**Kick-off: remote-controlled toy robot**

A toy company wants a remote-controlled robot for young children to play with indoors: a friendly head, torso and two arms on a low base that drives about the floor. It has no legs. They sell through supermarkets, so it must be cheap. They plan 50,000 a year, put together at benches with hand tools. One driver bit should fit every screw.

**Size.** About 300 mm tall. With its arms hanging it must fit a shelf place 210 mm long and 290 mm wide. At most 850 g.

**Play**
- Drives at 0.25 m/s or more and turns on the spot. Crosses a 2 mm mat edge. Stays upright on a 10° slope in any pose.
- Obeys the customer's infrared handset (940 nm, 38 kHz) from ahead and from behind.
- Notices obstacles ahead, answers a finger laid on its head, lights its eyes and makes sounds.
- A child poses head and arms by hand, and they stay put. Head: 40° each way. Arms: raised forward 100° from hanging. Elbows: bent 80° from straight.

**Power.** A 3.7 V rechargeable cell, one hour of play at 2 W on average, and a full charge within three hours. The customer's charging lead has a micro-USB B plug with a grip of up to 10.6 x 8.5 mm. The cell may be reached only with a tool, and the screws that guard it must stay captive.

**Rough handling**
- Drops from 850 mm.
- A child leaning on the head with 100 N.
- 28 N at the head's rim, to twist it past its end of travel.
- 20 N at a hand, to force shoulder or elbow past its end of travel.
- A 67 N outward pull on the top edge of the base's side.
- A finger pushing the base's side with 30 N.

Home use, dry, level floors. Processes and suppliers are open.

## Design

Places are given as x forward of the shoulder axis, y from the robot's middle and z above the floor.

**1. What the drive and the structure must carry**

I budget 650 g. Adding up the pieces gives about 750 g, an estimate still to be weighed, so I size the drive for 0.75 kg, or 7.4 N. The child's hands set the structure: 100 N on the head is over thirteen times the toy's weight.

**2. Two hidden wheels instead of tracks**

Rubber tracks would suit the look. With 136 mm on the floor and a friction of 0.6 they resist a turn with 0.6 x 7.4 N x 0.136 m / 4 = 0.15 N m. The drive below gives 0.12 N m when running, so every turn would overload it, and tracks lose.

Two 40 mm wheels do the driving, 102 mm apart between tread middles, at x = 14. Rear rollers at x = -73.5 carry the rest. With the mass centre near x = 0 they bear 7.4 x 14 / 87.5 = 1.2 N. They are acetal, so they skid sideways easily: 0.25 x 1.2 N x 0.0875 m = 0.026 N m.

The mass centre lies only some 14 mm behind the wheels' line, so a sharp stop or a downward slope can make the toy nod. Front rollers at x = 62.5 catch it. They hang 2.5 mm clear, so a 2 mm mat edge passes under them without lifting the wheels.

**3. Motors that lie past each other**

Each wheel has a 130-size brushed motor. Motors end to end on the middle line would need 25 mm of motor and 19 mm of gearbox a side, or 44 mm, and the pods begin at 41. So one gearbox is the other turned by 180°: the motors lie across the middle at x = -21 and x = 49, and both sides share every piece.

Three spur stages of module 0.5 (10:30, 10:40, 10:40) give 48:1.
- **Speed:** 6,400 / 48 = 133 rpm, or 0.28 m/s.
- **Running torque:** 0.76 mN m x 48 x 0.65 = 24 mN m a wheel. That is 2.4 N at both tyres, and 2.4 x 0.051 = 0.12 N m for turning.
- **At the 0.6 A limit:** 75 mN m a wheel. Lifting the wheels' 6.2 N over a 2 mm edge takes 6.2 x 8.7 = 54 mN m for the pair.

Nylon and acetal gears alternate, so that unlike plastics mesh. The output gear is one piece with its shaft.

The front body shell has an arch over each gearbox's sleeve, which takes a leaning child's weight to the wheel. With 50 N on a wheel, 11 mm beyond the sleeve's bore, the 6.8 mm shaft sees 550 / 30.5 = 18 MPa. Even all 100 N on one wheel gives only 36 MPa. Acetal yields at about 60 MPa, so it bears a short lean.

**4. A body that closes round its joints**

The body splits into front and rear shells through the neck and shoulder axes. Each bore is then two halves, and closing the shells traps head, arms and the pods' studs. Left and right shells would put a seam down the chest, and the arms would need retainers of their own. Head and upper arms split the same way, with their screws driven from behind.

**5. Joints that stay where a child puts them**

Motors in the arms would be dear. Plain plastic squeezed on plastic relaxes. So rubber O-rings, squeezed 0.36 mm, brake the shoulders and elbows: about 0.4 and 0.17 N m, to be tested. A whole 45 g arm held level at 116 mm needs at most 0.05 N m. A foam washer brakes the neck with about 0.1 N m. Bevels on the walls lead rings and washer in as the shells close.

Solid stops end each range:
- **Neck:** 28 N at 35 mm puts 70 N on the stop, 14 mm from the axis.
- **Shoulder:** 20 N at 116 mm puts about 230 N on the front stop, 10 mm from the axis. That is 17 MPa over the 4 x 3.4 mm contact.
- **Elbow:** 20 N at 81 mm puts about 220 N on a ribbed block at the straight end, 7.5 mm from the axis. The end of the stem's slot stops the bent arm.

The elbows stand 105 mm from the middle. There the hanging forearms pass the pods by little more than 1 mm. Elbows 3 mm further in would touch.

**6. Pods that can be pulled**

The pods curl in under their skirts, so each is an outer and an inner half drawn sideways. Two chassis lugs carry a pod from below, and a stud at z = 71 is trapped in the body's seam behind a washer-head screw. A 67 N pull at the crest, z = 89, puts 67 x 75 / 57 = 88 N on the stud. Without it the lugs would take the whole moment.

The side panel's three screws sit in its upper half. Three pillars stand 0.3 mm behind its lower edge for a pushing finger.

**7. Seeing, hearing and feeling**

A bumper would need a moving front. An infrared emitter and a 38 kHz receiver behind a black, infrared-clear belly window see obstacles and also hear the handset from ahead. A black rubber hood runs from the board right through the window, so no emitter light leaks to the receiver inside. A second receiver looks out at the back.

Copper foil under the head's cap feels a finger through 1.6 mm of plastic, with no moving button.

**8. Supply and wiring**

The 600 mAh cell holds 2.2 Wh, or 1.1 h at 2 W. It lies low in the chassis behind a door whose two screws are held by nylon washers. Charging at 0.3 A takes two hours plus the slow end. The charging window, 11.8 x 9.2 mm at its narrowest, passes the plug's grip of 10.6 x 8.5 mm.

The arms have no wires. Four wires run through the hollow neck with slack for turning. Body leads reach the main board with the body held 100 mm up, and a cable tie keeps their slack out of the foot's seam.

**9. Making**

- **Shells, trim, chassis, gear cases, wheels:** injection-moulded ABS, which is tough, glossy and easily cemented. At 50,000 a year the moulds pay. Shell walls are 1.9 to 2 mm, ribs and bosses draft 0.6 to 1°, and seams lap by a 1 mm lip.
- **Windows:** moulded polycarbonate. The belly window's pilots are wider, 2.3 mm, since it cracks round tight screws.
- **Eye diffuser:** moulded milky polystyrene.
- **Gears and rollers:** moulded acetal and nylon.
- **Tyres and hood:** moulded TPE.
- **Pads and neck washer:** die-cut foam.
- **Boards:** FR4.
- **Bought:** motors, cell, speaker, switch, connectors, charge lamp, rear receiver, pins, O-rings, foil, retaining washers, cable tie and 68 tapping screws, all 2.6 mm.

**10. Assembly and service**

1. Press pinions on motors, lay the gears on their pins in the cases, grease, close, and add the wheels.
2. Build the pods with panels, nose inserts and rollers.
3. Close each forearm on its fist, add its two rings, trap it in the upper arm, and add elbow discs, dome and shoulder ring.
4. Close the head round window, eye board, ears, cap and neck post, and cement the nape cover on.
5. Fit chest plate, belly window and sensor board in front, speaker and power board behind.
6. Lay head, arms and pod studs in the front shell and close the body.
7. Screw the drives to the chassis and the main board to the drives, plug in the leads, drop the cell lead's socket through its hatch, tie the leads, lower the body and screw it on from below.
8. Plug in the cell, close its door and test every function.

For service, the screws underneath free the chassis from body and pods. The cell needs only its door.

Hand tools do for the benches: a driver, a hand press for the pinions, a soldering iron and glue.

**11. Check against the brief**

| Target | Verdict |
|---|---|
| 300 mm tall | Met: 299.6 |
| 210 x 290 mm | Met: about 183 x 261 |
| 850 g | About 750 g estimated; to be weighed |
| 0.25 m/s | 0.28 calculated; to be tested |
| Turn on the spot | 0.12 N m against 0.026; to be tested |
| 2 mm edge | Clears the front rollers; grip to be tested |
| 10° slope | About 15° forward, even with the mass centre over the wheels and 150 mm up; to be tested |
| Handset, obstacles, touch | To be tested; side-on reception is the doubtful case |
| Eyes and sound | Two lamps and a speaker; to be tested |
| Pose ranges | Met: 45° each way for 40°, 126° for 100°, 90° for 80° |
| Poses stay put | To be tested |
| One hour; three-hour charge | 1.1 h and just over two hours calculated; to be tested |
| Charging plug | Met: at least 0.3 mm of room a side |
| Cell behind a tool, captive screws | Screwed door: met; the washers' hold on the screws is to be tested |
| 850 mm drop | To be tested |
| 100 N on the head | Shaft at 18 MPa; whole path to be tested |
| 28 N and 20 N at the stops | Loads worked out but for the shoulder's rear stop and the bent elbow's stop, which are still to be calculated; elbow bores not yet solved, see below; to be tested |
| 67 N on the base | 88 N on the stud; to be tested |
| 30 N finger | Panel may give 1.5 mm; to be tested |
| One driver bit | Met: all 68 screws have the same cross recess |
| 50,000 a year, cheap | Moulding suits the number; not costed: pieces, moulds and bench time must be added up, and the buyer asked for a target price |

Weak spots:
- 68 screws cost bench time.
- 20 N at a fist may open the elbow's split bores by about 0.6 mm. The 1 mm lip still covers the gap, but the point stays open: before release a stiffer web must hold them shut, since the forearm's eye leaves no room for a screw nearer the bores.
- Nothing in the base is sprung.
- The wheels have no encoders, so moves are timed and will drift.

design.py (build123d, millimetres) builds the pieces and their assembly, and ends with product, the parts list, where each made piece names the folder of its shop programs. Its other words: bodies: what moves as one, the first standing still; joins: how the copies of a body hold; joints: a tree, each at 0 in the pose drawn; holds_by: the pair that keeps a setting, or hand, or load; stops: copies that meet at the end of a range; couples: gears, screws, belts and cables; rolls: how it runs on the floor; cables: drawn only; order: each copy with the way it comes from, and how far; show: about six seconds of the product at work; along: threaded on before the wire is fixed; in_place: wound, tied or threaded where it sits; yearly: how many are made in a year; spec: the ratings, loads, sizes and flows of such a product; drives: what moves each axis. Part 1 of 4:

FILE: design.py
"""Remote-controlled toy robot: two driven wheels under a posable body. x forward, y to its left, z up."""

import math
from functools import cache

from build123d import *


# Mouldings
WALL, THIN = 1.9, 1.6  # shells; caps, panels and trim
DRAFT, PIN_DRAFT, LEAN = 1.0, 0.6, 1.2  # ribs and pockets; bosses and core pins; skins at their seams
SEAM_GAP, LIP, PLAY = 0.1, 1.0, 0.1  # each half stops short of its seam; the lip that laps it; play of located pieces
SKIN = 0.45  # bosses and ribs end this far under the outer skin
CONE = 6  # round faces that stand along the pull lean by this much, so that they draw
SHUT_OFF = 3.2  # edges of windows where steel shuts on steel
GATE_MARK = 0.3  # room for what a gate leaves
FAR = 400  # beyond the product

# Fastening: tapping screws 2.6, in pilots of 0.8 d
SCREW_D, SCREW_PITCH, PILOT_D, CLEAR_D, BOSS_D = 2.6, 1.17, 2.1, 3.0, 5.4
PC_PILOT_D = 2.3  # wider in polycarbonate, which cracks round a tight screw
WELL_D, WELL_WALL, WELL_FLOOR = 5.6, 1.3, 2.0
BOARD_T = 1.2
LEAD_IN = 0.5  # on the edges that a friction ring slides past; its ring is squeezed by 0.36

# Self-adhesive pads of soft polyurethane foam, 20 kPa as squeezed; like the friction rings they are drawn unsqueezed
FOAM_T, FOAM_FITTED, CELL_PAD, SPEAKER_PAD_D = 2, 1.4, (20, 40, 3), 14  # the cell's: long, wide, corners

# Head, about the middle of its ears, leaning back
HEAD_AT, HEAD_TILT = (0.7, 0, 265), 8
HEAD_ROWS = [(-29.2, 20.5), (-27, 24), (-20, 30.4), (-12, 33.9), (-3, 35.3), (6, 34.8), (15, 32.3), (22, 28.8), (27.3, 24.8)]  # height, radius
CAP_R, CAP_FLANGE_R, CAP_SEAT, CAP_TOP, CAP_CROWN_R = 24, 25, 23, 34.4, 54
CAP_KEY = (3, 1.4)  # width and depth of the two keys that keep the cap from turning and twisting the foil's wire
NAPE, NAPE_T, NAPE_PEG = (16, -22.8, -19.8), 1.3, (0, -23.6)  # the dark tongue behind the neck: width, x of its foot, z of its top
EAR_R, EAR_FACE_R, EAR_FLANGE_R, EAR_SEAT, EAR_FACE = 15, 12.7, 16.3, 27.8, 40.5
VISOR_HALF, VISOR_HIGH, VISOR_Z = 23.4, 25, 1.8
HEAD_SCREWS, HEAD_SEAT = [(y, z) for y in (-19, 19) for z in (16, -21)], 4
EYE_SCREWS, EYE_BOSS, EYE_PITCH, DIFFUSER_STAND = [(-8, -17), (8, -17)], 21, 22, 2.2
FOIL_PAD = (0, 8)  # where the touch foil's wire is soldered to the eye board
EYE_BOARD_X, EYE_BOARD = 16, [(-11, -21.5, 2), (11, -21.5, 2), (21, -9, 2), (21, 10.5, 3), (-21, 10.5, 3), (-21, -9, 2)]

# Neck
NECK_R, NECK_FLANGE_R, NECK_SEAT, FLANGE_T = 18, 21.2, 220, 1.8
SPIGOT_R, SPIGOT_FLANGE_R, NECK_LUG = 10.5, 12.6, (24.4, 3)  # the stop lug: reach, and width at its tip
NECK_RING_BORE, NECK_RING_T, NECK_RING_FITTED = 36.4, 3, 2  # a foam washer, stuck on the flange, which holds the head with 0.1 N m
NECK_LEAD_IN, CEILING_T = 1.1, 1.8  # the ledge that slides over the washer
NECK_RANGE = (-45, 45)
NECK_LIP_X, NECK_LIP_Z = 3.6, 14  # a lip under the chin; behind, where the rear shell slides on, the nape cover takes its place

# Body. Rows: height, back, front, half width, fullness of the front and of the back (2 an ellipse, 6 nearly square), seam
SEAM_LOW, BODY_FOOT = -15, 14
BODY_SEAM = [(SEAM_LOW, -20), (SEAM_LOW, 134, 18), (0, 157, 12), (0, 280)]
TORSO_ROWS = [
    (108, -42.5, 19, 30, 3, 4, SEAM_LOW), (117, -42.5, 22.5, 30, 3, 4, SEAM_LOW), (127, -40.6, 27, 30, 3, 4, SEAM_LOW),
    (137, -38.3, 31, 30.5, 3, 4, -13), (151, -36.8, 35.2, 32.5, 3, 4, -4), (161, -37.3, 36.6, 35.5, 3, 3.6, 0),
    (167, -38, 38, 37.5, 3, 3.4, 0), (175, -39.3, 41, 40, 3, 3.2, 0), (185, -40.2, 42.6, 42, 3, 3, 0), (195, -39.8, 42, 42, 3, 3, 0),
    (204, -37.4, 38.2, 40.5, 2.8, 2.8, 0), (212, -34.6, 32.6, 37, 2.6, 2.6, 0), (218, -31.5, 28, 31.5, 2.4, 2.4, 0), (223, -25, 22, 23, 2.2, 2.2, 0)]
PEDESTAL_ROWS = [(*row, 5.5, 5.5, SEAM_LOW) for row in (
    (BODY_FOOT, -75, 70, 38.5), (30, -73.5, 68, 38.5), (50, -69.5, 60.5, 38.3), (73, -64, 49.5, 38), (83, -61, 44, 37.7), (93, -58.3, 38, 37.3),
    (103, -55.2, 32.5, 36.7), (110, -50.6, 28.5, 35.4), (113.5, -47.2, 26, 34.2), (116, -43.8, 24, 32.6))]
HIP_ROWS = [(*row, 8, 8, SEAM_LOW) for row in (
    (62, -53, 40, 39.6), (66, -53, 39.5, 40.7), (78, -50.5, 34, 40.7), (91, -46.5, 28, 40.4), (100, -43.3, 23.8, 40), (104, -40.3, 20.8, 39), (106, -37, 17.5, 37.8))]  # a raised field on each side of the pedestal; its grey paint is left off
COLLAR_ROWS = [(213, 29.3), (219, 29.2), (223.5, 27.9), (227, 24.4), (230.6, 18.6), (231.6, 16)]  # height, radius
BELLY_EDGE = [(-6, 108), (9.3, 154, 5), (25, 161.4, 30), (60, 171.5), (60, 108)]
BELLY_SUNK, BELLY_FOOT = 0.8, 116.1
BELLY_RIM_SUNK, BELLY_FIELD = 0.25, [(-0.2, 119, 1), (60, 118), (60, 175), (-10, 175), (-10, 151), (10.4, 151)]  # a raised rim runs behind and under the window's field
RELIEF = 0.7  # of the details in the body's skin
SCOOP_AT, SCOOP_R = (4.7, 131.3), 9  # a scoop in each side of the waist, behind the belly window
BACK_COVER = (52, 56, 83.5)  # a raised cover over the speaker: width, foot, top
CHEST_PLATE = [(-9, 166.5, 4), (9, 166.5, 4), (16, 196, 12), (11, 216, 3), (-11, 216, 3), (-16, 196, 12)]
CHEST_PROUD, CHEST_PEGS, TRIM_PEG_D = 1.3, [(0, 176), (0, 206)], 3
BADGE_Z, BADGE_X, BADGE_SIZE = 195, 45.4, (13, 7)
CHEST_RINGS, CHEST_RING = [(-24, 176.7), (24, 176.7)], (4.8, 2.2)  # two sunk rings: outside and inside
BODY_SCREWS = [(30, 93.5, 9), (23.5, 144.8, -4), (12, 204, 13)]  # half pitch, height, seat
BELLY_SCREWS, BELLY_SEAT = [(-15, 130), (15, 130)], 11
SENSOR_X, SENSOR_Z, SENSOR_SIZE, SENSOR_PITCH = 19, 146, (36, 19), 29
EMITTER_AT, HOOD_SEAT, HOOD_TIP, HOOD_SQUEEZE = (-6, 5), 30.5, 34.5, 0.3  # the emitter on its board, and the hood that takes its light out through the window
HOOD_D, HOOD_BORE, NOZZLE_D, NOZZLE_BORE = 7.2, 4.4, 5.6, 3.2
SPEAKER_Z, SPEAKER_D, SPEAKER_T, SPEAKER_X, SPEAKER_PITCH = 70, 28, 5, -56, 41
POWER_X, POWER_Z, POWER_SIZE, POWER_PITCH = -62.3, 39, (48, 28), 41
SWITCH_AT, USB_AT, SWITCH_THROW, SWITCH_HIGH, KNOB_HIGH = (8, -8), (-8, -8), 2, 4.7, 8
USB_WINDOW = (12, 9.4)  # passes the largest grip of a micro-USB B plug, 10.6 x 8.5
LAMP_AT, LAMP_D, LAMP_STAND = (-17.5, -8), 3, 5  # the charge lamp looks out beside the socket
RECEIVER_AT, RECEIVER_LEGS, RECEIVER_STAND, RECEIVER_HOLE = (16.4, -8), 5.2, 5.4, 6  # the rear receiver looks out beside the switch

# Shoulders; sizes along the axis count from the robot's middle
SHOULDER_Z, SHOULDER_RANGE = 185.6, (-30, 120)
# The swelling round each shoulder meets the torso in a crease, without a blend
SHOULDER_ROWS = [(22, 29.5, 31.5, 2.6), (34, 29.2, 31, 2.6), (42, 28.4, 29.4, 1.6), (47.5, 27.3, 27.6, 0.3), (50, 25.5, 25.8, 0)]  # y, half length, half height, lift
DOME_R, DOME_FLANGE_R, DOME_SEAT, DOME_TOP = 23.4, 24.2, 46.5, 63.5
DOME_SEAM = (0.5, 0.35)  # the upper arm's seam runs on across the dome, as a groove: width, depth
JOURNAL_R, JOURNAL_BORE, HUB_R, HUB_T = 7, 7, 8.6, 3.6
BEARING_Y, TAIL_BEARING_Y, JOURNAL_END = (44.2, 46), (30, 31.3), 28.8  # two walls bear the journal
SHOULDER_LUG = (17, 5)  # the stop lug: reach, and width at its tip

# Friction rings: ISO 3601 O-rings of NBR 70, fitted dry. With their seats 0.2 too wide they still hold three times the arm's weight
SHOULDER_RING, ELBOW_RING, RING_SQUEEZE = (14, 1.8), (7.1, 1.8), 0.2  # bore and cord, for 0.4 and 0.17 N m; share of the cord

# Arms
ARM_R, ARM_DROP, ARM_BEND_Y, ARM_SWING = 13.6, 5, 85, 6
ELBOW_Y, ELBOW_DROP, ELBOW_R, ELBOW_HALF = 105, 34.6, 11.2, 11.8  # so far out that a straight arm swings past its pod
ELBOW_BENT, ELBOW_RANGE = 52, (0, 90)  # from the straight arm
DISC_R, DISC_RING_R, DISC_HUB_R = 10.5, 6.9, 4.9
STEM_R, STEM_HALF = 9, 7
ARM_WALL = 2  # a child lifts the toy by its arms
ELBOW_SCREW_Z, ELBOW_WEB_T = -20.5, 1.3  # a screw just over the forearm's eye, and a web from it to both sides, keep the trunnions' split bores shut at the stops
TRUNNION_R, PEG_D, ARM_SCREWS, ARM_SEAT = 3.5, 4, [(58, -5), (ELBOW_Y, ELBOW_SCREW_Z)], 2
STOP_HALF, STOP_T, EYE_CORE_R = 3.8, 3.2, 5.7  # the block that stops the straight elbow, and the floor of the groove that it runs in
STOP_RIB_T, STOP_RIB_HIGH = 1.3, 14  # three ribs back the block: 67 N at the fist puts 730 N on it, 6 MPa of bending and 11 of shear
FOREARM_ROWS = [(15.5, 7.5), (17.5, 11), (21, 14.9), (26.3, 18.3), (35.6, 22), (51.2, 25.1), (59.1, 25.6), (67, 24.9), (73.8, 22.7), (77.4, 19.5), (79.2, 16.4)]  # from the elbow, radius
FOREARM_SCREWS, FOREARM_SEAT = [(35, 0), (65, 0)], 8
FIST_R, FIST_FLANGE_R, FIST_SEAT = 14.5, 16.3, 75.8
KNUCKLES = [(0, 9.8, 12, 5, 80.6), *((y, -5, 5.6, 8.4, 81.4) for y in (-6.8, 0, 6.8))]  # y, z, width, height, tip

# Pods. Each place round the outline: x and z at the seam, x and z at the edge of the side panel
POD_IN, POD_SEAM, POD_OUT = 41, 59, 85
POD_OUTLINE = [
    (0, 3, 0, 17.5), (25, 3.1, 20, 17.5), (50, 3.2, 39, 17.5), (70, 3.3, 52, 17.6), (82, 4.8, 57.5, 18.8), (88.8, 11, 60.6, 21.3),
    (90.6, 20, 61.6, 24.8), (87.8, 32.5, 59.6, 30.3), (79.8, 51, 53.6, 40), (68.6, 67.4, 46.7, 49.7), (55.6, 80.8, 40.5, 55.9),
    (44, 87, 35, 58.8), (32, 89, 28.5, 59.8), (15.8, 88.2, 16, 59.2), (-14.3, 84.3, -6, 56.7), (-45, 79.2, -28, 52.6), (-61, 76, -38, 50.2),
    (-71.2, 72.3, -44, 47.8), (-77.8, 66, -48.3, 44.6), (-82.3, 57, -51.8, 41), (-87.1, 40.4, -55.8, 34.5), (-91.8, 22, -57.8, 27),
    (-91.7, 12.5, -57, 22.7), (-88, 6.2, -54.8, 19.5), (-80, 3.5, -50, 17.7), (-60, 3.2, -38, 17.5), (-30, 3.1, -19, 17.5)]
PANEL_Y, PANEL_LAP = 82, 1.6
POD_SCREWS, POD_SEAT = [(-76, 42), (-42, 68), (36, 77), (72, 41)], 68
PANEL_SCREWS, PANEL_SEAT = [(-58.5, 43.5), (8, 65.5), (57, 47.5)], 75.5
GUSSET_AHEAD, GUSSET_T = 2.4, 1.6  # the gusset over each of the chassis's lugs, from the lug's screw
MIDDLE_PILLAR_X, PILLAR_Z, PILLAR_W, PILLAR_GAP = -12, 19, 6, 0.3  # three pillars back the side panel's lower edge: one on each gusset, one behind the wheel
# A stud with a flanged screw ties the top of each pod into the body's seam: 67 N outward at the crest puts 90 N on it, and spares the chassis's lugs the moment
STUD_AT, STUD_END, FLANGE_D, STUD_RIB_Z = (SEAM_LOW, 71), 38.5, 8, 77.5
PANEL_RIBS = [(-43.3, -35.4, 45.3), (-50.2, -35.4, 39.8), (-53.9, -22.2, 34.3), (-11.5, 11.3, 51), (-13.6, 9.1, 45.4), (-17.3, 7.4, 39.8), (-18.4, 7.4, 34.3)]  # from, to, height
PANEL_RIB_W, PANEL_RELIEF = 4.7, 2.1
PANEL_PIPE = [(-9, 34.3), (-9, 19.8, 7), (21, 19.8), (21, 24.8), (-4, 24.8, 2), (-4, 34.3)]
SQUARE_X, SQUARE_Z, SQUARE_PITCH, SQUARE_SIZE, SQUARE_GROOVE = -46.5, 24.8, 14.7, (11.2, 9.8), 0.6
HUB_AT, HUB_RING_R, RED_R = (25, 36.8), 17, 10
NOSE_Z, NOSE_HIGH, NOSE_END, NOSE_FLANGE_X = 28.6, 6.2, 81, 70.5
ROLLERS = [(-73.5, 9), (62.5, 11.5)]  # the front pair only catches a nod: it clears the floor by 2.5, nearly as much as the pods, so that a mat's edge doesn't lift the wheels
ROLLER_D, ROLLER_FROM, ROLLER_W = 18, 59.8, 10
PIN_D, PIN_BORE, PIN_LONG, PIN_PLAY = 2, 2.12, 20, 0.7  # ISO 2338 pins for rollers and gears; their seats take a length of 19.5 to 20.5

# Wheel drives, in the left gearbox's own axes: x from the wheel's axis, y outward, z from its split
WHEEL_X, WHEEL_R, WHEEL_Y, WHEEL_W, RIM_R = 14, 20, 45, 12, 17
MODULE, SHIFT, BACKLASH, PINION_W = 0.5, 0.4, 0.1, 5.6
STAGES = [(10, 40), (10, 40), (10, 30)]  # pinion and wheel, from the road wheel back to the motor
SECOND_X = -MODULE * sum(STAGES[0]) / 2
FIRST_X = SECOND_X - MODULE * sum(STAGES[1]) / 2
MOTOR_X = FIRST_X - MODULE * sum(STAGES[2]) / 2
RATIO = math.prod(wheel / pinion for pinion, wheel in STAGES)
MOTOR_FACE, MOTOR_LONG, MOTOR_R, MOTOR_FLAT, MOTOR_SHAFT = 10.5, 25, 10, 15, 9.5  # size 130
GEARS_FROM, GEARS_TO, CASE_BACK, CASE_WALL, CASE_DEEP, SLEEVE_END, SLEEVE_R = 15.3, 28.7, 12.5, 1.5, 11.2, 40.4, 5.6
BEAD_W, BEAD_HIGH, TYRE_STRETCH = 1.6, 0.8, 0.43  # the ring round the rim that keeps the tyre on; the tyre's bore is 2.5% small
SHAFT_D, STUB_D, SHAFT_FLATS = 7, 3.5, 5.4
KNURL_D, KNURL_ROOT, PINION_BORE = 2.06, 1.94, 1.96  # the knurl of the motor's 2 mm shaft is 0.1 tight at its crests, and stretches the pinion's 1.1 mm ring by 2%
SHAFT_END, FLATS_FROM, END_PLAY = 50, 44.5, 0.3
FIRST_FACES, SECOND_FACES, OUTPUT_FACES = (15.6, 18.4, 23.4), (19.6, 22.8, 28.4), (24.8, 28.2)  # wheel from, to, pinion to
CASE_SCREWS, CASE_FEET = [(16.2, 26), (MOTOR_X + 9.5, MOTOR_FACE - MOTOR_LONG - 5.1)], [(7, 8.8), (MOTOR_X - 9, 17.6)]
MAIN_SIZE, MAIN_POSTS, MAIN_Z = (60, 45), [(-26, 18.8), (8, 18.8)], 40.6

# Chassis
CHASSIS_Z, CHASSIS_SCREWS = 4, [(x, side * y) for x, y in ((-68, 18), (60.5, 25)) for side in (-1, 1)]
CHASSIS_ROWS = [(CHASSIS_Z, 2.6), (5, 1.5), (7, 0.6), (10, 0.2), (BODY_FOOT, 0)]  # height, drawn in from the pedestal's foot
POD_LUGS, LUG_Y, LUG_HALF, CROSS_RIBS = (-34, 46), 46.5, 6, (-39.2, 56.4)
CELL_X, CELL_SIZE, CELL_PLAY, DOOR_Z, DOOR_PITCH = -48.6, (25, 42, 6), 0.6, 8, 58
LEAD_ROOM, POCKET_END, POCKET_HIGH = (17, 5), -2, 6.5  # the cell's 50 mm leads turn up in a room at its end, and lie with their plug in a pocket over its pad
LEAD_Y, LEAD_SOCKET_TAIL, LEAD_HATCH = -7.5, 6, (18, 9.2)  # the in-line socket drops into the pocket through a hatch
RETAINER_D, RETAINER_T, DOOR_SCREW_TRAVEL = 5, 0.8, 3.9  # a washer grips each door screw's thread; when it meets the door the screw is free of the chassis, and captive

# JST PH sockets on the boards: pins, place, angle, and whether it stands on the back
SOCKET_PITCH, SOCKET_HIGH, PLUG_HIGH, WIRE_D = 2, 6, 8, 1  # wires of 26 AWG
TIE_AT, TIE_BORE = (-4, 0, 72), 8  # a tie gathers the body's leads over the middle of the main board, away from the seam at the foot
SOCKETS = {
    "Main board": {"J1": (5, (-25.5, 4), 90, False), "J2": (2, (-25.5, -15), 90, False), "J3": (2, (25.5, 15), 90, False),
                   "J4": (2, (-14, 18), 0, False), "J5": (4, (25.5, -4), 90, False), "J6": (4, (8, -18), 0, False)},
    "Power board": {"BT1": (3, (-12, 9.5), 0, False), "J2": (5, (12, 9.5), 0, False)},
    "Sensor board": {"J1": (4, (0, -5.5), 0, True)},
    "Eye board": {"J1": (4, (0, -8), 0, True)}}


# ---------------------------------------------------------------- Sketching aids

SIDE = Plane.XZ  # sketches read (x, z); its heights read -y
FRONT = Plane.YZ  # sketches read (y, z); its heights read x
OUT = Plane((0, 0, 0), (-1, 0, 0), (0, 1, 0))  # sketches read (-x, z); its heights read y
TOP = Plane.XY


def tan(degrees):
    return math.tan(math.radians(degrees))


def outline(corners, grow=0.0):
    """A face from corners (u, v) or (u, v, radius), grown all round."""
    with BuildSketch() as sketch:
        Polygon(*[c[:2] for c in corners], align=None)
        for corner in (c for c in corners if len(c) > 2):
            fillet(sketch.vertices().sort_by_distance(corner[:2])[0], corner[2])
        if grow:
            offset(amount=grow, kind=Kind.INTERSECTION)
    return sketch.face()


def oblong(u0, u1, v0, v1, radius=0.0):
    return outline([(u, v, radius) if radius else (u, v) for u, v in ((u0, v0), (u1, v0), (u1, v1), (u0, v1))])


def centred(size, radius=2):
    return [(u * size[0] / 2, v * size[1] / 2, radius) for u, v in ((-1, -1), (1, -1), (1, 1), (-1, 1))]


def prism(plane, face, base, tip, draft=0.0):
    """The face, drawn on the plane, from the height base to the height tip; it narrows by its draft."""
    way = plane.z_dir * (tip - base)
    solid = Solid.extrude(plane.offset(base) * face, way)
    if draft:
        ends = solid.faces().sort_by(Axis(plane.origin, way))
        solid = solid.draft(ends[1:-1], Plane(plane.offset(base).origin, z_dir=way), draft)
    return solid


def turned(plane, profile, at=(0, 0)):
    """The profile's corners (radius, height[, fillet]) revolved about the plane's normal through at."""
    section = Plane.XZ * (profile if isinstance(profile, Face) else outline(profile))
    return (plane.location * Pos(*at)) * Solid.revolve(section, 360, Axis.Z)


def rod(plane, at, d, start, end, draft=0.0):
    """A round bar of diameter d at the height start, which widens by its draft toward the height end."""
    return turned(plane, [(0, start), (d / 2, start), (d / 2 + abs(end - start) * tan(draft), end), (0, end)], at)


def block(x0, x1, y0, y1, z0, z1):
    return Solid.make_box(abs(x1 - x0), abs(y1 - y0), abs(z1 - z0), Plane((min(x0, x1), min(y0, y1), min(z0, z1))))


def slot(at, long, wide):
    """A face with round ends."""
    with BuildSketch() as sketch:
        with Locations(at):
            SlotOverall(long, wide)
    return sketch.face()


def octagon(radius):
    return outline([tuple(Vector(radius, 0).rotate(Axis.Z, 22.5 + 45 * k))[:2] for k in range(8)])


def pad(plane, face, base, tip, radius, draft=DRAFT):
    """A prism whose tip has a round edge."""
    solid = prism(plane, face, base, tip, draft)
    return solid.fillet(radius, solid.faces().sort_by(Axis(plane.origin, plane.z_dir))[-1 if tip > base else 0].edges())


def flipped(points):
    """Places (x, z) as the plane OUT reads them."""
    return [(-p[0], *p[1:]) for p in points]


def union(*solids):
    return solids[0].fuse(*solids[1:]) if len(solids) > 1 else solids[0]


def common(a, b):
    """What two solids share."""
    return Part(Compound(a.intersect(b).solids()).wrapped)


# ---------------------------------------------------------------- Flowing skins

def size_at(rows, column, place):
    """A column's value on a smooth curve that passes through the rows and never overshoots them."""
    place = min(max(place, rows[0][0]), rows[-1][0])
    k = max(i for i in range(len(rows) - 1) if rows[i][0] <= place)
    rate = lambda i: (rows[i + 1][column] - rows[i][column]) / (rows[i + 1][0] - rows[i][0])
    blend = lambda p, q: 2 * p * q / (p + q) if p * q > 0 else 0
    p, q = blend(rate(max(k - 1, 0)), rate(k)), blend(rate(k), rate(min(k + 1, len(rows) - 2)))
    step = rows[k + 1][0] - rows[k][0]
    t = (place - rows[k][0]) / step
    return (1 + 2 * t) * (1 - t) ** 2 * rows[k][column] + t * t * (3 - 2 * t) * rows[k + 1][column] + step * t * (1 - t) * ((1 - t) * p - t * q)


def inside(rows, column, place, inset, sign=1):
    """That value for a skin that lies inset further in, measured square to the slope."""
    turns = [math.radians(a) for a in range(-80, 81, 5)]
    return sign * (min if inset >= 0 else max)(sign * size_at(rows, column, place + inset * math.sin(a)) - inset * math.cos(a) for a in turns)


def stations(rows, start, end, count):
    """Places from start to end, at even steps along the rows' steepest curve."""
    fine = [start + (end - start) * k / 200 for k in range(201)]
    run = [0]
    for a, b in zip(fine, fine[1:]):
        run.append(run[-1] + math.hypot(b - a, max(abs(size_at(rows, c, b) - size_at(rows, c, a)) for c in range(1, min(len(rows[0]), 4)))))
    return [size_at(list(zip(run, fine)), 1, run[-1] * k / (count - 1)) for k in range(count)]


def full(angle, fullness):
    """A point of the unit curve between a circle (fullness 2) and a square."""
    c, s = math.cos(math.radians(angle)), math.sin(math.radians(angle))
    radius = (abs(c) ** fullness + abs(s) ** fullness) ** (-1 / fullness)
    return c * radius, s * radius


def arch_points(foot, out, across, depth, half, unit):
    return [foot + out * (u * depth) + across * (v * (half - u * depth * tan(LEAN))) for u, v in unit]


def arch(foot, out, across, depth, half, fullness, count=18):
    """Half a section: from its seam at foot it reaches depth along out, and half to each side. It leans in by LEAN, and runs on past the seam."""
    past = max(math.pi / count, 1.8 / depth)
    points = arch_points(foot, out, across, depth, half, [(-past, -1), *(full(180 * k / count - 90, fullness) for k in range(count + 1)), (-past, 1)])
    return Wire([Edge.make_spline(points, parameters=list(range(len(points)))), Edge.make_line(points[-1], points[0])])


def standing(rows, side, inset, start, end, count, roof=(0, 0), points=18):
    """The front (side 1) or rear half of an upright body. roof: degrees by which its bottom and top fall away from the seam."""
    sections = []
    for z in stations(rows, start, end, count):
        seam, fall = size_at(rows, 6, z), roof[0] + (roof[1] - roof[0]) * (z - start) / (end - start)
        depth = abs(inside(rows, 2 if side > 0 else 1, z, inset, side) - seam)
        sections.append(arch(Vector(seam, 0, z), Vector(side, 0, -tan(fall)), Vector(0, 1, 0), depth, inside(rows, 3, z, inset), size_at(rows, 4 if side > 0 else 5, z), points))
    return Solid.make_loft(sections)


def spun(plane, rows, inset, start, end, crown=(0, 0)):
    """A round body through rows (height, radius), from start to end. crown: degrees by which its ends rise to the axis."""
    points = [(inside(rows, 1, h, inset), h) for h in stations(rows, start, end, 15)]
    with BuildSketch() as profile:
        with BuildLine():
            Spline(*points)
            Polyline(points[-1], (0, end + points[-1][0] * tan(crown[1])), (0, start - points[0][0] * tan(crown[0])), points[0])
        make_face()
    return turned(plane, profile.face())


def shrunk(points, inset):
    """A closed, anticlockwise run of points, moved inward."""
    moved = []
    for a, b, c in zip(points[-1:] + points[:-1], points, points[1:] + points[:1]):
        way = ((b - a).normalized() * (c - b).length + (c - b).normalized() * (b - a).length).normalized()
        moved.append(b + Vector(-way.Y, way.X) * inset)
    return moved


POD_EDGE, PANEL_EDGE = ([Vector(*row[k:k + 2]) for row in POD_OUTLINE] for k in (0, 2))


def pod_ring(points, y):
    """A closed curve through one point for each place of the pod's outline."""
    run = [0]
    for k in range(len(points)):
        run.append(run[-1] + (POD_EDGE[k] + PANEL_EDGE[k] - POD_EDGE[(k + 1) % len(points)] - PANEL_EDGE[(k + 1) % len(points)]).length)
    return Wire([Edge.make_spline([Vector(p.X, y, p.Y) for p in points], periodic=True, parameters=run)])


def panel_band(*steps):
    """A solid on the side panel's outline, through steps (y, grown by)."""
    return Solid.make_loft([pod_ring(shrunk(PANEL_EDGE, -grow), y) for y, grow in steps], ruled=True)


@cache
def pod_form(side, inset):
    """The left pod's outer (side 1) or inner half: a cushion from the seam to its flat face."""
    edge, past = shrunk(POD_EDGE, inset), 2 + inset / 2
    flat, depth, fullness = (shrunk(PANEL_EDGE, -2.5), POD_OUT - POD_SEAM, 2.6) if side > 0 else (shrunk(POD_EDGE, 7), POD_SEAM - POD_IN, 3.2)
    rings = []
    for angle in range(0, 89, 8):
        u, v = full(angle, fullness)
        share = 0.95 * (1 - u) + 0.05 * v
        rings.append(pod_ring([a + (b - a) * share for a, b in zip(edge, flat)], POD_SEAM + side * (v * (depth - inset + past) - past)))
    return Solid.make_loft(rings)


@cache
def head_form(side, inset):
    return spun(Plane.XY.rotated((0, 0, 90 + 90 * side)), HEAD_ROWS, inset, HEAD_ROWS[0][0] + inset, HEAD_ROWS[-1][0] - inset, (CONE, CONE))


@cache
def torso_form(side, inset):
    return standing(TORSO_ROWS, side, inset, TORSO_ROWS[0][0] - inset, TORSO_ROWS[-1][0] + inset / 4, 24)


@cache
def pedestal_form(side, inset):
    return standing(PEDESTAL_ROWS, side, inset, BODY_FOOT - inset, PEDESTAL_ROWS[-1][0] - inset, 24, (0, 0.8 if side > 0 else 3), 24)


@cache
def shoulder_form(side, inset):
    """The swelling round the left shoulder."""
    rings = []
    for y in stations(SHOULDER_ROWS, SHOULDER_ROWS[0][0] - inset, SHOULDER_ROWS[-1][0] - inset, 9):
        middle = Vector(0, y, SHOULDER_Z + size_at(SHOULDER_ROWS, 3, y))
        rings.append(arch(middle, Vector(side, -tan(PIN_DRAFT), 0), Vector(0, 0, 1), inside(SHOULDER_ROWS, 1, y, inset), inside(SHOULDER_ROWS, 2, y, inset), 2, 12))
    return Solid.make_loft(rings)


@cache
def collar_form(side, inset):
    return spun(Plane.XY.rotated((0, 0, 90 + 90 * side)), COLLAR_ROWS, inset, COLLAR_ROWS[0][0] - inset, COLLAR_ROWS[-1][0] - inset, (0, 3))


def belly_recess(grow):
    return prism(SIDE, outline(BELLY_EDGE, grow), -60, 60)


@cache
def body_form(side, inset):
    """Torso, collar, shoulders, pedestal and hips as one solid."""
    with BuildPart() as body:
        add(torso_form(side, inset))
        if side > 0:
            add(belly_recess(inset), mode=Mode.SUBTRACT)
        add(collar_form(side, inset))
        add([shoulder_form(side, inset), shoulder_form(side, inset).mirror(Plane.XZ)])
        add(pedestal_form(side, inset))
        add(standing(HIP_ROWS, side, inset, HIP_ROWS[0][0] + inset, HIP_ROWS[-1][0] - inset, 16, (-DRAFT, DRAFT), 28))
    return body.part


ARM_BEND_R, ARM_ROOT = ELBOW_Y - ARM_BEND_Y, DOME_SEAT + 0.3


def on_arm(angle):
    """(y, z) on the bend of the left upper arm's middle line."""
    return ARM_BEND_Y + ARM_BEND_R * math.sin(math.radians(angle)), -ARM_DROP - ARM_BEND_R * (1 - math.cos(math.radians(angle)))


@cache
def upper_arm_form(side, inset):
    """Out of the dome, round the bend, and closed as a barrel about the elbow."""
    out, sections = Vector(side, 0, 0), []
    for k in range(6):
        y = ARM_ROOT + inset + (ARM_BEND_Y - ARM_ROOT - inset) * k / 6
        sections.append(arch(Vector(0, y, -ARM_DROP), out + Vector(0, tan(DRAFT) * (k == 0), 0), Vector(0, 0, 1), ARM_R - inset, ARM_R - inset, 2, 12))
    for angle in range(0, 91, 10):
        t, across = math.sin(math.radians(angle)) ** 2, Vector(0, math.sin(math.radians(angle)), math.cos(math.radians(angle)))
        sections.append(arch(Vector(0, *on_arm(angle)), out, across, ARM_R + (ELBOW_R - ARM_R) * t * t - inset, ARM_R + (ELBOW_HALF - ARM_R) * t - inset, 2 + 1.6 * t, 12))
    straight = ELBOW_DROP + on_arm(90)[1]
    for k in (2, 1):
        sections.append(arch(Vector(0, ELBOW_Y, straight * k / 3 - ELBOW_DROP), out, Vector(0, 1, 0), ELBOW_R - inset, ELBOW_HALF - inset, 3.6, 12))
    for angle in range(0, 76, 15):
        depth, drop = ((ELBOW_R - inset) * f(math.radians(angle)) for f in (math.cos, math.sin))
        sections.append(arch(Vector(0, ELBOW_Y, -ELBOW_DROP - drop), out, Vector(0, 1, 0), depth, ELBOW_HALF - inset - drop ** 2 / 120, 3.6, 12))
    return Solid.make_loft(sections)


@cache
def forearm_form(side, inset):
    """The bulb along x, and its stem to the eye on the y axis."""
    with BuildPart() as forearm:
        with BuildSketch(SIDE.offset(side * (2 + inset))):
            with Locations((12, 0)):
                SlotCenterToCenter(24, 2 * (STEM_R - inset + (2 + inset) * tan(DRAFT)))
        extrude(amount=STEM_HALF + 2, dir=(0, side, 0), taper=DRAFT)
        fillet(forearm.faces().sort_by(Axis.Y)[-1 if side > 0 else 0].edges(), 3.2 - inset)
        add(spun(Plane((0, 0, 0), (0, -side, 0), (1, 0, 0)), FOREARM_ROWS, inset, FOREARM_ROWS[0][0] + inset, FOREARM_ROWS[-1][0] - inset, (CONE, CONE)))
    return forearm.part


@cache
def chassis_form(inset, top=BODY_FOOT):
    """The tray that closes the pedestal's foot."""
    _, back, front, half, fullness, _, seam = PEDESTAL_ROWS[0]
    rows, unit, rings = [(z, -drawn) for z, drawn in CHASSIS_ROWS], [full(7.5 * k - 90, fullness) for k in range(25)], []
    for z in stations(rows, CHASSIS_Z + inset, top, 7):
        grown = inside(rows, 1, z, inset)
        halves = [arch_points(Vector(seam, 0, z), Vector(side, 0, 0), Vector(0, side, 0), abs(end - seam) + grown, half + grown, unit) for side, end in ((1, front), (-1, back))]
        rings.append(Wire([Edge.make_spline(points, parameters=list(range(25))) for points in halves]))
    return Solid.make_loft(rings)


# ---------------------------------------------------------------- Half shells and their fastening

def past_x(side, by):
    """All that lies more than by beyond a seam at x = 0, seen from that side."""
    return block(-side * by, -side * FAR, -FAR, FAR, -FAR, FAR)


def past_y(side, by, seam=0):
    return block(-FAR, FAR, seam - side * by, seam - side * FAR, -FAR, FAR)


def past_pod(side, by):
    return past_y(side, by, POD_SEAM)


def past_body(side, by):
    return prism(SIDE, Pos(-side * by, 0) * outline([*BODY_SEAM, (-side * FAR, BODY_SEAM[-1][1]), (-side * FAR, BODY_SEAM[0][1])]), -FAR, FAR)


@cache
def within(form, past, side):
    """Where a half's bosses and ribs may stand: under its skin, or beyond its seam."""
    return form(side, SKIN).fuse(past(side, -0.4))


def seam_cut(form, past, side, wall, tongue):
    """What is cut off a half at its seam: it keeps a tongue, or gets the rebate that takes one."""
    if tongue:
        return past(side, -SEAM_GAP).cut(form(side, wall / 2 + PLAY / 2).cut(past(side, LIP)))
    return past(side, -SEAM_GAP).fuse(common(form(side, wall / 2 - PLAY / 2), past(side, -LIP - 2 * PLAY)))


def toward(start, end):
    return math.copysign(1, end - start)


def boss(plane, at, seat, root):
    return rod(plane, at, BOSS_D, seat, root, PIN_DRAFT)


def pilot(plane, at, seat, floor, d=PILOT_D):
    """The hole that a tapping screw cuts its thread in, with a lead-in."""
    way, r = toward(seat, floor), d / 2
    return turned(plane, [(0, seat - way), (r + 0.3, seat - way), (r + 0.3, seat), (r, seat + 0.3 * way), (r - abs(floor - seat) * tan(PIN_DRAFT), floor), (0, floor)], at)


def wall_height(room, plane, at, seat, way):
    """Where the line of a boss, from its seat, leaves the room."""
    start = plane.from_local_coords((*at, seat))
    return seat + way * max((point - start).dot(plane.z_dir * way) for point, _ in room.find_intersection_points(Axis(start, plane.z_dir)))


def pilot_to_wall(room, plane, at, seat, way, d=PILOT_D):
    return pilot(plane, at, seat, wall_height(room, plane, at, seat, way) - 0.6 * way, d)


def well(plane, at, seat, mouth, d=WELL_D):
    """The tube that takes a screw's head down to its seat."""
    return rod(plane, at, d + 2 * WELL_WALL, seat, mouth, PIN_DRAFT)


def well_bore(plane, at, seat, mouth, d=WELL_D, floor=WELL_FLOOR):
    way = toward(seat, mouth)
    return turned(plane, [(0, seat - way), (CLEAR_D / 2, seat - way), (CLEAR_D / 2, seat + floor * way), (d / 2, seat + floor * way),
                          (d / 2 + abs(mouth - seat) * tan(PIN_DRAFT), mouth), (0, mouth)], at)


def peg(at, skin, side):
    """The peg of a piece of trim that lies on a skin, which faces along x."""
    r = TRIM_PEG_D / 2
    return turned(FRONT, [(0, skin - 4 * side), (r - 0.4, skin - 4 * side), (r, skin - 3.4 * side), (r, skin + 3 * side), (0, skin + 3 * side)], at)


NEST_D = BOSS_D + 0.5  # a well that slips over a boss


def ledge(plane, bore, low, high, pull, true_at, at=(0, 0)):
    """A wall across a half shell, with a round bore. It lies between the heights low and high at true_at from the seam, and thickens along the pull."""
    grow = lambda reach: (reach - true_at) * tan(PIN_DRAFT)
    section = Plane(plane.from_local_coords((*at, 0)), pull, Vector(pull).cross(plane.z_dir))
    wedge = prism(section, outline([(-3, low - grow(-3)), (40, low - grow(40)), (40, high + grow(40)), (-3, high + grow(-3))]), -40, 40)
    return wedge.cut(rod(plane, at, 2 * bore, low - 1, high + 1))


def seam_lead_in(plane, at, face, into, side, deep, span):
    """The bevel on a ledge's edge at the seam. Its face lies at that height on the plane, and the ledge beyond it (into 1) or before it."""
    rim, ramp = -LIP if side > 0 else LIP + 2 * PLAY, 3 * deep
    corners = [(rim - 0.3, deep + 0.1), (rim - 0.3, -0.2), (rim + ramp + 0.6, -0.2)]
    section = Plane(plane.from_local_coords((*at, face)), (side, 0, 0), Vector(side, 0, 0).cross(plane.z_dir * into))
    return prism(section, outline(corners), -span, span)


def bore_lead_in(plane, at, face, into, bore):
    """The bevel round the bore of such a ledge."""
    return turned(plane, [(0, face - 0.2 * into), (bore + LEAD_IN + 0.2, face - 0.2 * into), (bore - 0.2, face + (LEAD_IN + 0.2) * into), (0, face + (LEAD_IN + 0.2) * into)], at)


def both_sides(solid):
    return [solid, solid.mirror(Plane.XZ)]


def squeezed(ring):
    return ring[1] * (1 - RING_SQUEEZE)


def lug_corner(radius, width, angle):
    """Where the leading corner of a stop lug stands, with the lug at that angle."""
    angle = math.radians(angle) + math.copysign(math.atan2(width / 2, radius), angle)
    return math.hypot(radius, width / 2) * math.cos(angle), math.hypot(radius, width / 2) * math.sin(angle)


def stop_lug(radius, width, flank, root):
    """A lug along u that widens toward its root, so that its flank meets the stop flat."""
    wide = width / 2 + (radius - root) * tan(flank)
    return outline([(root, -wide), (radius, -width / 2), (radius, width / 2), (root, wide)])


def foam_disc(d, thickness, bore=0.0):
    with BuildPart() as foam:
        with BuildSketch():
            Circle(d / 2)
            if bore:
                Circle(bore / 2, mode=Mode.SUBTRACT)
        extrude(amount=thickness)
    return foam.part


# ---------------------------------------------------------------- Head

HEAD_PLACE = Location(HEAD_AT, (0, -HEAD_TILT, 0))
HEAD_FLOOR = HEAD_ROWS[0][0] - (HEAD_ROWS[0][1] - SPIGOT_R * math.cos(math.pi / 8)) * tan(CONE)  # the underside, at the neck's spigot


def head_notches():
    """The seats of cap, ears and neck, which the seam halves."""
    return [rod(TOP, (0, 0), 2 * (CAP_R + 0.15), CAP_SEAT + 0.5, 40), *both_sides(rod(OUT, (0, 0), 2 * (EAR_R + 0.15), EAR_SEAT + 0.8, 45)),
            prism(TOP, octagon(SPIGOT_R + 0.15), HEAD_FLOOR - 10, HEAD_FLOOR + 4)]


def visor(grow, start=10):
    """The eye window's oval, drawn in toward the face."""
    with BuildPart() as oval:
        for x in (start, 45):
            with BuildSketch(FRONT.offset(x)):
                with Locations((0, VISOR_Z)):
                    Ellipse(VISOR_HALF + grow - (x - 26) * tan(DRAFT), VISOR_HIGH / 2 + grow - (x - 33) * tan(DRAFT))
        loft(ruled=True)
    return oval.part


def head_half(side):
    clip, room = within(head_form, past_x, side), head_form(side, WALL)
    with BuildPart() as half:
        add(head_form(side, 0))
        add(room, mode=Mode.SUBTRACT)
        ledges = [ledge(TOP, CAP_R - 3, CAP_SEAT - 1.6, CAP_SEAT, (side, 0, 0), CAP_FLANGE_R), *both_sides(ledge(OUT, EAR_R - 3, EAR_SEAT - 1.5, EAR_SEAT, (side, 0, 0), EAR_FLANGE_R))]
        add([common(wall, head_form(side, SKIN)) for wall in ledges])
        add(seam_cut(head_form, past_x, side, WALL, side > 0), mode=Mode.SUBTRACT)
        add(head_notches(), mode=Mode.SUBTRACT)
        keyway = oblong(-CAP_KEY[0] / 2 - 2 * PLAY, CAP_KEY[0] / 2 + 2 * PLAY, CAP_SEAT - 3, CAP_SEAT + 0.4)
        add(prism(FRONT, keyway, side * (CAP_R - 5), side * (CAP_R + 0.3), DRAFT), mode=Mode.SUBTRACT)
        if side > 0:
            posts = [(at, HEAD_SEAT) for at in HEAD_SCREWS] + [(at, EYE_BOSS) for at in EYE_SCREWS]
            add([common(boss(FRONT, at, seat, 40), clip) for at, seat in posts])
            add([pilot_to_wall(room, FRONT, at, seat, 1) for at, seat in posts], mode=Mode.SUBTRACT)
            add(visor(PLAY), mode=Mode.SUBTRACT)
        else:
            add([common(well(FRONT, at, HEAD_SEAT, -40), clip) for at in HEAD_SCREWS])
            add([rod(FRONT, NAPE_PEG, TRIM_PEG_D + 0.06, -18, -35), *(well_bore(FRONT, at, HEAD_SEAT, -40) for at in HEAD_SCREWS)], mode=Mode.SUBTRACT)
    return half.part


def make_head_front():
    return head_half(1)


def make_head_rear():
    return head_half(-1)


def make_nape_cover():
    """A dark tongue that runs up from the neck under the back of the head; its peg is cemented in the shell."""
    wide, foot, top = NAPE
    skin = wall_height(head_form(-1, 0), FRONT, NAPE_PEG, 0, -1)
    with BuildPart() as cover:
        add(common(head_form(-1, -NAPE_T), prism(FRONT, oblong(-wide / 2, wide / 2, HEAD_FLOOR - 3, top, 2), foot, -40, DRAFT)))
        add(head_form(-1, -0.04), mode=Mode.SUBTRACT)
        add(common(peg(NAPE_PEG, skin, -1), head_form(-1, -NAPE_T / 2)))
    return cover.part


CAP_BALL = CAP_TOP - CAP_CROWN_R  # the middle of the sphere that crowns the cap


def crown(radius, r):
    return r, CAP_BALL + math.sqrt(radius ** 2 - r ** 2)


def make_head_cap():
    inner = CAP_CROWN_R - THIN
    with BuildPart() as cap:
        with BuildSketch(Plane.XZ) as section:
            with BuildLine():
                Polyline(crown(inner, CAP_R - THIN - 0.1), (CAP_R - THIN, CAP_SEAT), (CAP_FLANGE_R, CAP_SEAT), (CAP_FLANGE_R - 0.2, CAP_SEAT + 1.3),
                         (CAP_R, CAP_SEAT + 1.3), crown(CAP_CROWN_R, CAP_R - 0.1))
                RadiusArc(crown(CAP_CROWN_R, CAP_R - 0.1), (0, CAP_TOP), -CAP_CROWN_R)
                Line((0, CAP_TOP), (0, CAP_TOP - THIN))
                RadiusArc((0, CAP_TOP - THIN), crown(inner, CAP_R - THIN - 0.1), inner)
            make_face()
            fillet(section.vertices().sort_by_distance(crown(CAP_CROWN_R, CAP_R))[0], 1)
        revolve(axis=Axis.Z)
        for side in (-1, 1):
            key = oblong(*sorted((side * (CAP_R - THIN + 0.1), side * CAP_R)), -CAP_KEY[0] / 2, CAP_KEY[0] / 2, 0.3)
            add(prism(TOP, key, CAP_SEAT, CAP_SEAT - CAP_KEY[1], DRAFT))
    return cap.part


def make_touch_foil():
    """Self-adhesive copper, rubbed into the cap's crown"""
    outer, inner = CAP_CROWN_R - THIN, CAP_CROWN_R - THIN - 0.2
    with BuildPart() as foil:
        with BuildSketch(Plane.XZ):
            with BuildLine():
                RadiusArc(crown(outer, 0), crown(outer, 14), outer)
                Line(crown(outer, 14), crown(inner, 14))
                RadiusArc(crown(inner, 14), crown(inner, 0), -inner)
                Line(crown(inner, 0), crown(outer, 0))
            make_face()
        revolve(axis=Axis.Z)
    return foil.part


def make_ear():
    high, bore = EAR_FACE - EAR_SEAT, EAR_R - THIN
    with BuildPart() as ear:
        add(turned(TOP, [(bore, 0), (EAR_FLANGE_R, 0), (EAR_FLANGE_R - 0.2, 1.4), (EAR_R, 1.4), (EAR_R - 0.15, high - 4.5, 2), (EAR_FACE_R, high - 0.3, 1), (0, high),
                         (0, high - THIN), (EAR_FACE_R - 1, high - THIN - 0.3), (bore - 0.15, high - 5)]))
    return ear.part


def make_eye_window():
    """A smoked lens that fills the visor; its flange is cemented inside the face, and two cups slip over the shell's bosses."""
    behind, seat = head_form(1, WALL + PLAY), EYE_BOSS - 1.5
    apron = prism(FRONT, oblong(-13.5, 13.5, EYE_SCREWS[0][1] - 5.3, -5, 4), 15, 45, DRAFT)
    with BuildPart() as window:
        add(common(head_form(1, 0), visor(0, 15)))
        add(common(behind, visor(1.5, 14).fuse(apron)))
        add(head_form(1, WALL + PLAY + 1.3), mode=Mode.SUBTRACT)
        add([common(well(FRONT, at, seat, 40, NEST_D), head_form(1, WALL + PLAY + SKIN)) for at in EYE_SCREWS])
        add([well_bore(FRONT, at, seat, 40, NEST_D, EYE_BOSS - seat) for at in EYE_SCREWS], mode=Mode.SUBTRACT)
    return window.part


def make_eye_diffuser():
    """A milky plate with a hollow eye over each lamp; it stands off the eye board on two feet"""
    stand, plate = DIFFUSER_STAND, 1.3
    top = stand + plate
    with BuildPart() as diffuser:
        add(prism(TOP, outline(EYE_BOARD), stand, top, DRAFT))
        for y in (-EYE_PITCH / 2, EYE_PITCH / 2):
            add(turned(TOP, [(0, stand), (7, stand), (6.7, top + 5, 3), (0, top + 5)], (y, VISOR_Z)))
            add(turned(TOP, [(0, 0), (5.8, 0), (5.4, top + 5 - plate, 1.8), (0, top + 5 - plate)], (y, VISOR_Z)), mode=Mode.SUBTRACT)
        add([rod(TOP, at, BOSS_D, 0, stand, DRAFT) for at in EYE_SCREWS])
        add([rod(TOP, at, CLEAR_D, -1, top + 1, DRAFT) for at in EYE_SCREWS], mode=Mode.SUBTRACT)
    return diffuser.part


NECK_HEAD = Plane(Pos(0, 0, -NECK_SEAT) * HEAD_PLACE)  # the head's axes, seen from the neck post
NECK_TOP = HEAD_FLOOR - 0.05
NECK_RING_R = (NECK_RING_BORE / 2 + NECK_FLANGE_R) / 2
NECK_CEILING = NECK_SEAT + FLANGE_T + NECK_RING_FITTED


def neck_bore():
    """The hollow in the tube, and the wires' way on through the spigot."""
    tube = rod(TOP, (0, 0), 2 * (NECK_R - WALL - 0.4), 25, -12, DRAFT).cut(rod(NECK_HEAD, (0, 0), 80, NECK_TOP - WALL - 0.2, 0))
    return tube.fuse(rod(TOP, (NECK_HEAD.from_local_coords((0, 0, HEAD_FLOOR + 1)).X, 0), 14.4, 22, 5, DRAFT))

def make_neck_post():
    """Its tube turns in the body's collar, and flares to a lip under the chin; its eight-sided spigot leans with the head and keys it."""
    fall, low = tan(CONE), HEAD_FLOOR + WALL + 0.12
    flange = lambda r: (r, FLANGE_T - (r - NECK_RING_R) * fall)
    eaves = NECK_TOP - 30 * tan(2.5)  # the top falls away to both sides, clear of the head's gate marks
    ridge = outline([(0, NECK_TOP), (30, eaves), (30, 0), (-30, 0), (-30, eaves)])
    lip = [(0, NECK_LIP_Z - 2.8), (NECK_R - 5, NECK_LIP_Z - 2.8), (NECK_R - 0.8, NECK_LIP_Z - 1), (NECK_R - 0.8, NECK_LIP_Z), (NECK_R - 5, NECK_LIP_Z + 0.5), (0, NECK_LIP_Z + 0.5)]
    with BuildPart() as post:
        add(turned(TOP, [(0, 0), (NECK_FLANGE_R, 0), flange(NECK_FLANGE_R), flange(NECK_R), (NECK_R, 25), (0, 25)]))
        add(turned(TOP, lip, (NECK_LIP_X, 0)))
        add(prism(TOP, stop_lug(*NECK_LUG, NECK_RANGE[1], NECK_R - 1), 0.1, FLANGE_T - 0.2))
        add(prism(Plane(NECK_HEAD.location * FRONT.location), ridge, -40, 40), mode=Mode.SUBTRACT)
        add(prism(NECK_HEAD, octagon(SPIGOT_R), NECK_TOP - 1, low + 0.8))
        add(turned(NECK_HEAD, [(0, low - SPIGOT_R * fall), (SPIGOT_FLANGE_R, low + 0.3), (SPIGOT_FLANGE_R, low + 1.5), (0, low + 1.5 + SPIGOT_FLANGE_R * fall)]))
        add(neck_bore(), mode=Mode.SUBTRACT)
    return post.part


def make_neck_friction_ring():
    return foam_disc(2 * NECK_FLANGE_R, NECK_RING_T, NECK_RING_BORE)


# ---------------------------------------------------------------- Body

AT_SHOULDER = (0, SHOULDER_Z)
BODY_POSTS = [((s * y, z), seat) for y, z, seat in BODY_SCREWS for s in (-1, 1)]
SPEAKER_POSTS = [(s * SPEAKER_PITCH / 2, SPEAKER_Z) for s in (-1, 1)]
CLAMP_X = SPEAKER_X + SPEAKER_T + FOAM_FITTED
POWER_POSTS = [(s * POWER_PITCH / 2, POWER_Z) for s in (-1, 1)]
SENSOR_POSTS = [(s * SENSOR_PITCH / 2, SENSOR_Z) for s in (-1, 1)]
AT_EMITTER, AT_STUD, STUD_BORE = (EMITTER_AT[0], SENSOR_Z + EMITTER_AT[1]), flipped([STUD_AT])[0], BOSS_D + 0.4


def body_notches():
    """The bores of neck, shoulders and the pods' studs, which the seam halves."""
    return [rod(TOP, (0, 0), 2 * (NECK_R + 0.15), NECK_CEILING + 2.5, 245), *both_sides(rod(OUT, AT_SHOULDER, 2 * (DOME_R + 0.15), DOME_SEAT + 0.5, 60)),
            *both_sides(rod(OUT, AT_STUD, STUD_BORE, STUD_END - 2, POD_IN + 1))]


def body_lead_ins(side):
    """Bevels that take the neck's washer and the shoulders' rings in as the shells close."""
    shoulder = [seam_lead_in(OUT, AT_SHOULDER, BEARING_Y[0], 1, side, LEAD_IN, HUB_R + 2), seam_lead_in(OUT, AT_SHOULDER, BEARING_Y[1], -1, side, LEAD_IN / 2, HUB_R + 2),
                bore_lead_in(OUT, AT_SHOULDER, BEARING_Y[0], 1, JOURNAL_R + 0.12)]
    return [seam_lead_in(TOP, (0, 0), NECK_CEILING - 0.2, 1, side, NECK_LEAD_IN + 0.1, NECK_FLANGE_R + 0.8), *(cut for bevel in shoulder for cut in both_sides(bevel))]


def stud_rib(side):
    """A gusset over the left pod's stud, which leads its pull from the side wall to the front or back."""
    tip, root = SEAM_LOW + 2 * side, SEAM_LOW + 70 * side
    plate = prism(FRONT, oblong(10, 50, STUD_RIB_Z - 1.2, STUD_RIB_Z + 1.2), root, tip, PIN_DRAFT)
    return common(plate, prism(TOP, outline([(tip - side, 31.5), (root, 20 if side > 0 else 25), (root, 45), (tip - side, 45)][::side]), STUD_RIB_Z - 3, STUD_RIB_Z + 3))


def front_relief():
    """The scoops in the waist and the rings in the chest."""
    scoop = rod(OUT, flipped([SCOOP_AT])[0], 2 * SCOOP_R, 24, 40)
    rings = [rod(FRONT, at, CHEST_RING[0], 30, 50, PIN_DRAFT).cut(rod(FRONT, at, CHEST_RING[1] - 0.3, 51, 29, PIN_DRAFT)) for at in CHEST_RINGS]
    return [cut.cut(torso_form(1, RELIEF)) for cut in (*both_sides(scoop), *rings)]


def back_cover():
    wide, foot, top = BACK_COVER
    return common(pedestal_form(-1, -RELIEF), prism(FRONT, oblong(-wide / 2, wide / 2, foot, top, 4), -52, -75, DRAFT))


def axle_slot(low=BODY_FOOT - 2):
    """Its crown rests on the gearbox's sleeve, and takes the body's weight straight to the wheel."""
    half, top = SLEEVE_R + 0.1, WHEEL_R + SLEEVE_R + 0.02
    return prism(SIDE, Pos(WHEEL_X, 0) * outline([(-half - 0.7, low), (half + 0.7, low), (half, top, 5.3), (-half, top, 5.3)]), -50, 50)


def foot_boss(plane, across, hole, root, seat, high=8):
    """A boss for a screw from below, backed to the wall at the plane's height root."""
    way, r = toward(hole, root), BOSS_D / 2 - 0.3
    lug = prism(plane, oblong(across - r - 0.2, across + r + 0.2, seat - 2, seat + high + 0.2), root, hole - way * r, DRAFT)
    tip = lug.faces().sort_by(Axis(plane.origin, plane.z_dir))[0 if way > 0 else -1]
    return lug.fillet(r - 0.5, tip.edges().sort_by(SortBy.LENGTH)[-2:]).cut(block(-FAR, FAR, -FAR, FAR, -FAR, seat))


def foot_pilots(places):
    return [pilot(TOP, at, BODY_FOOT, BODY_FOOT + 10) for at in places]


def rear_openings():
    """Sound holes, the switch's slot, the charging plug's window, and the holes that the charge lamp and the rear receiver look through."""
    holes = [(0, 0)] + [(r * math.cos(2 * math.pi * k / n), r * math.sin(2 * math.pi * k / n)) for r, n in ((5, 6), (10, 12)) for k in range(n)]
    return [*(rod(FRONT, (y, SPEAKER_Z + z), 2, SPEAKER_X - 0.5, -72, DRAFT) for y, z in holes),
            prism(FRONT, slot((SWITCH_AT[0], POWER_Z + SWITCH_AT[1]), 7, 4), -78, -69, DRAFT),
            prism(FRONT, Pos(USB_AT[0], POWER_Z + USB_AT[1]) * oblong(*(way * size / 2 for size in USB_WINDOW for way in (-1, 1)), 1.5), -78, -68, DRAFT),
            *(rod(FRONT, (y, POWER_Z + z), d, -69, -78, DRAFT) for (y, z), d in ((LAMP_AT, LAMP_D + 0.4), (RECEIVER_AT, RECEIVER_HOLE)))]


def front_openings():
    """Holes for the chest plate's pegs and the sensor's plug."""
    return [*(rod(FRONT, at, TRIM_PEG_D + 0.06, 30, 50) for at in CHEST_PEGS), prism(FRONT, oblong(-7, 7, SENSOR_Z - 10, SENSOR_Z - 1, 2), 12, -1, DRAFT)]


def badge(inset):
    shape = slot((0, BADGE_Z), BADGE_SIZE[0] - 2 * inset, BADGE_SIZE[1] - 2 * inset)
    return prism(FRONT, shape, 37, BADGE_X - inset, DRAFT) if inset else pad(FRONT, shape, 38, BADGE_X, 1.8)
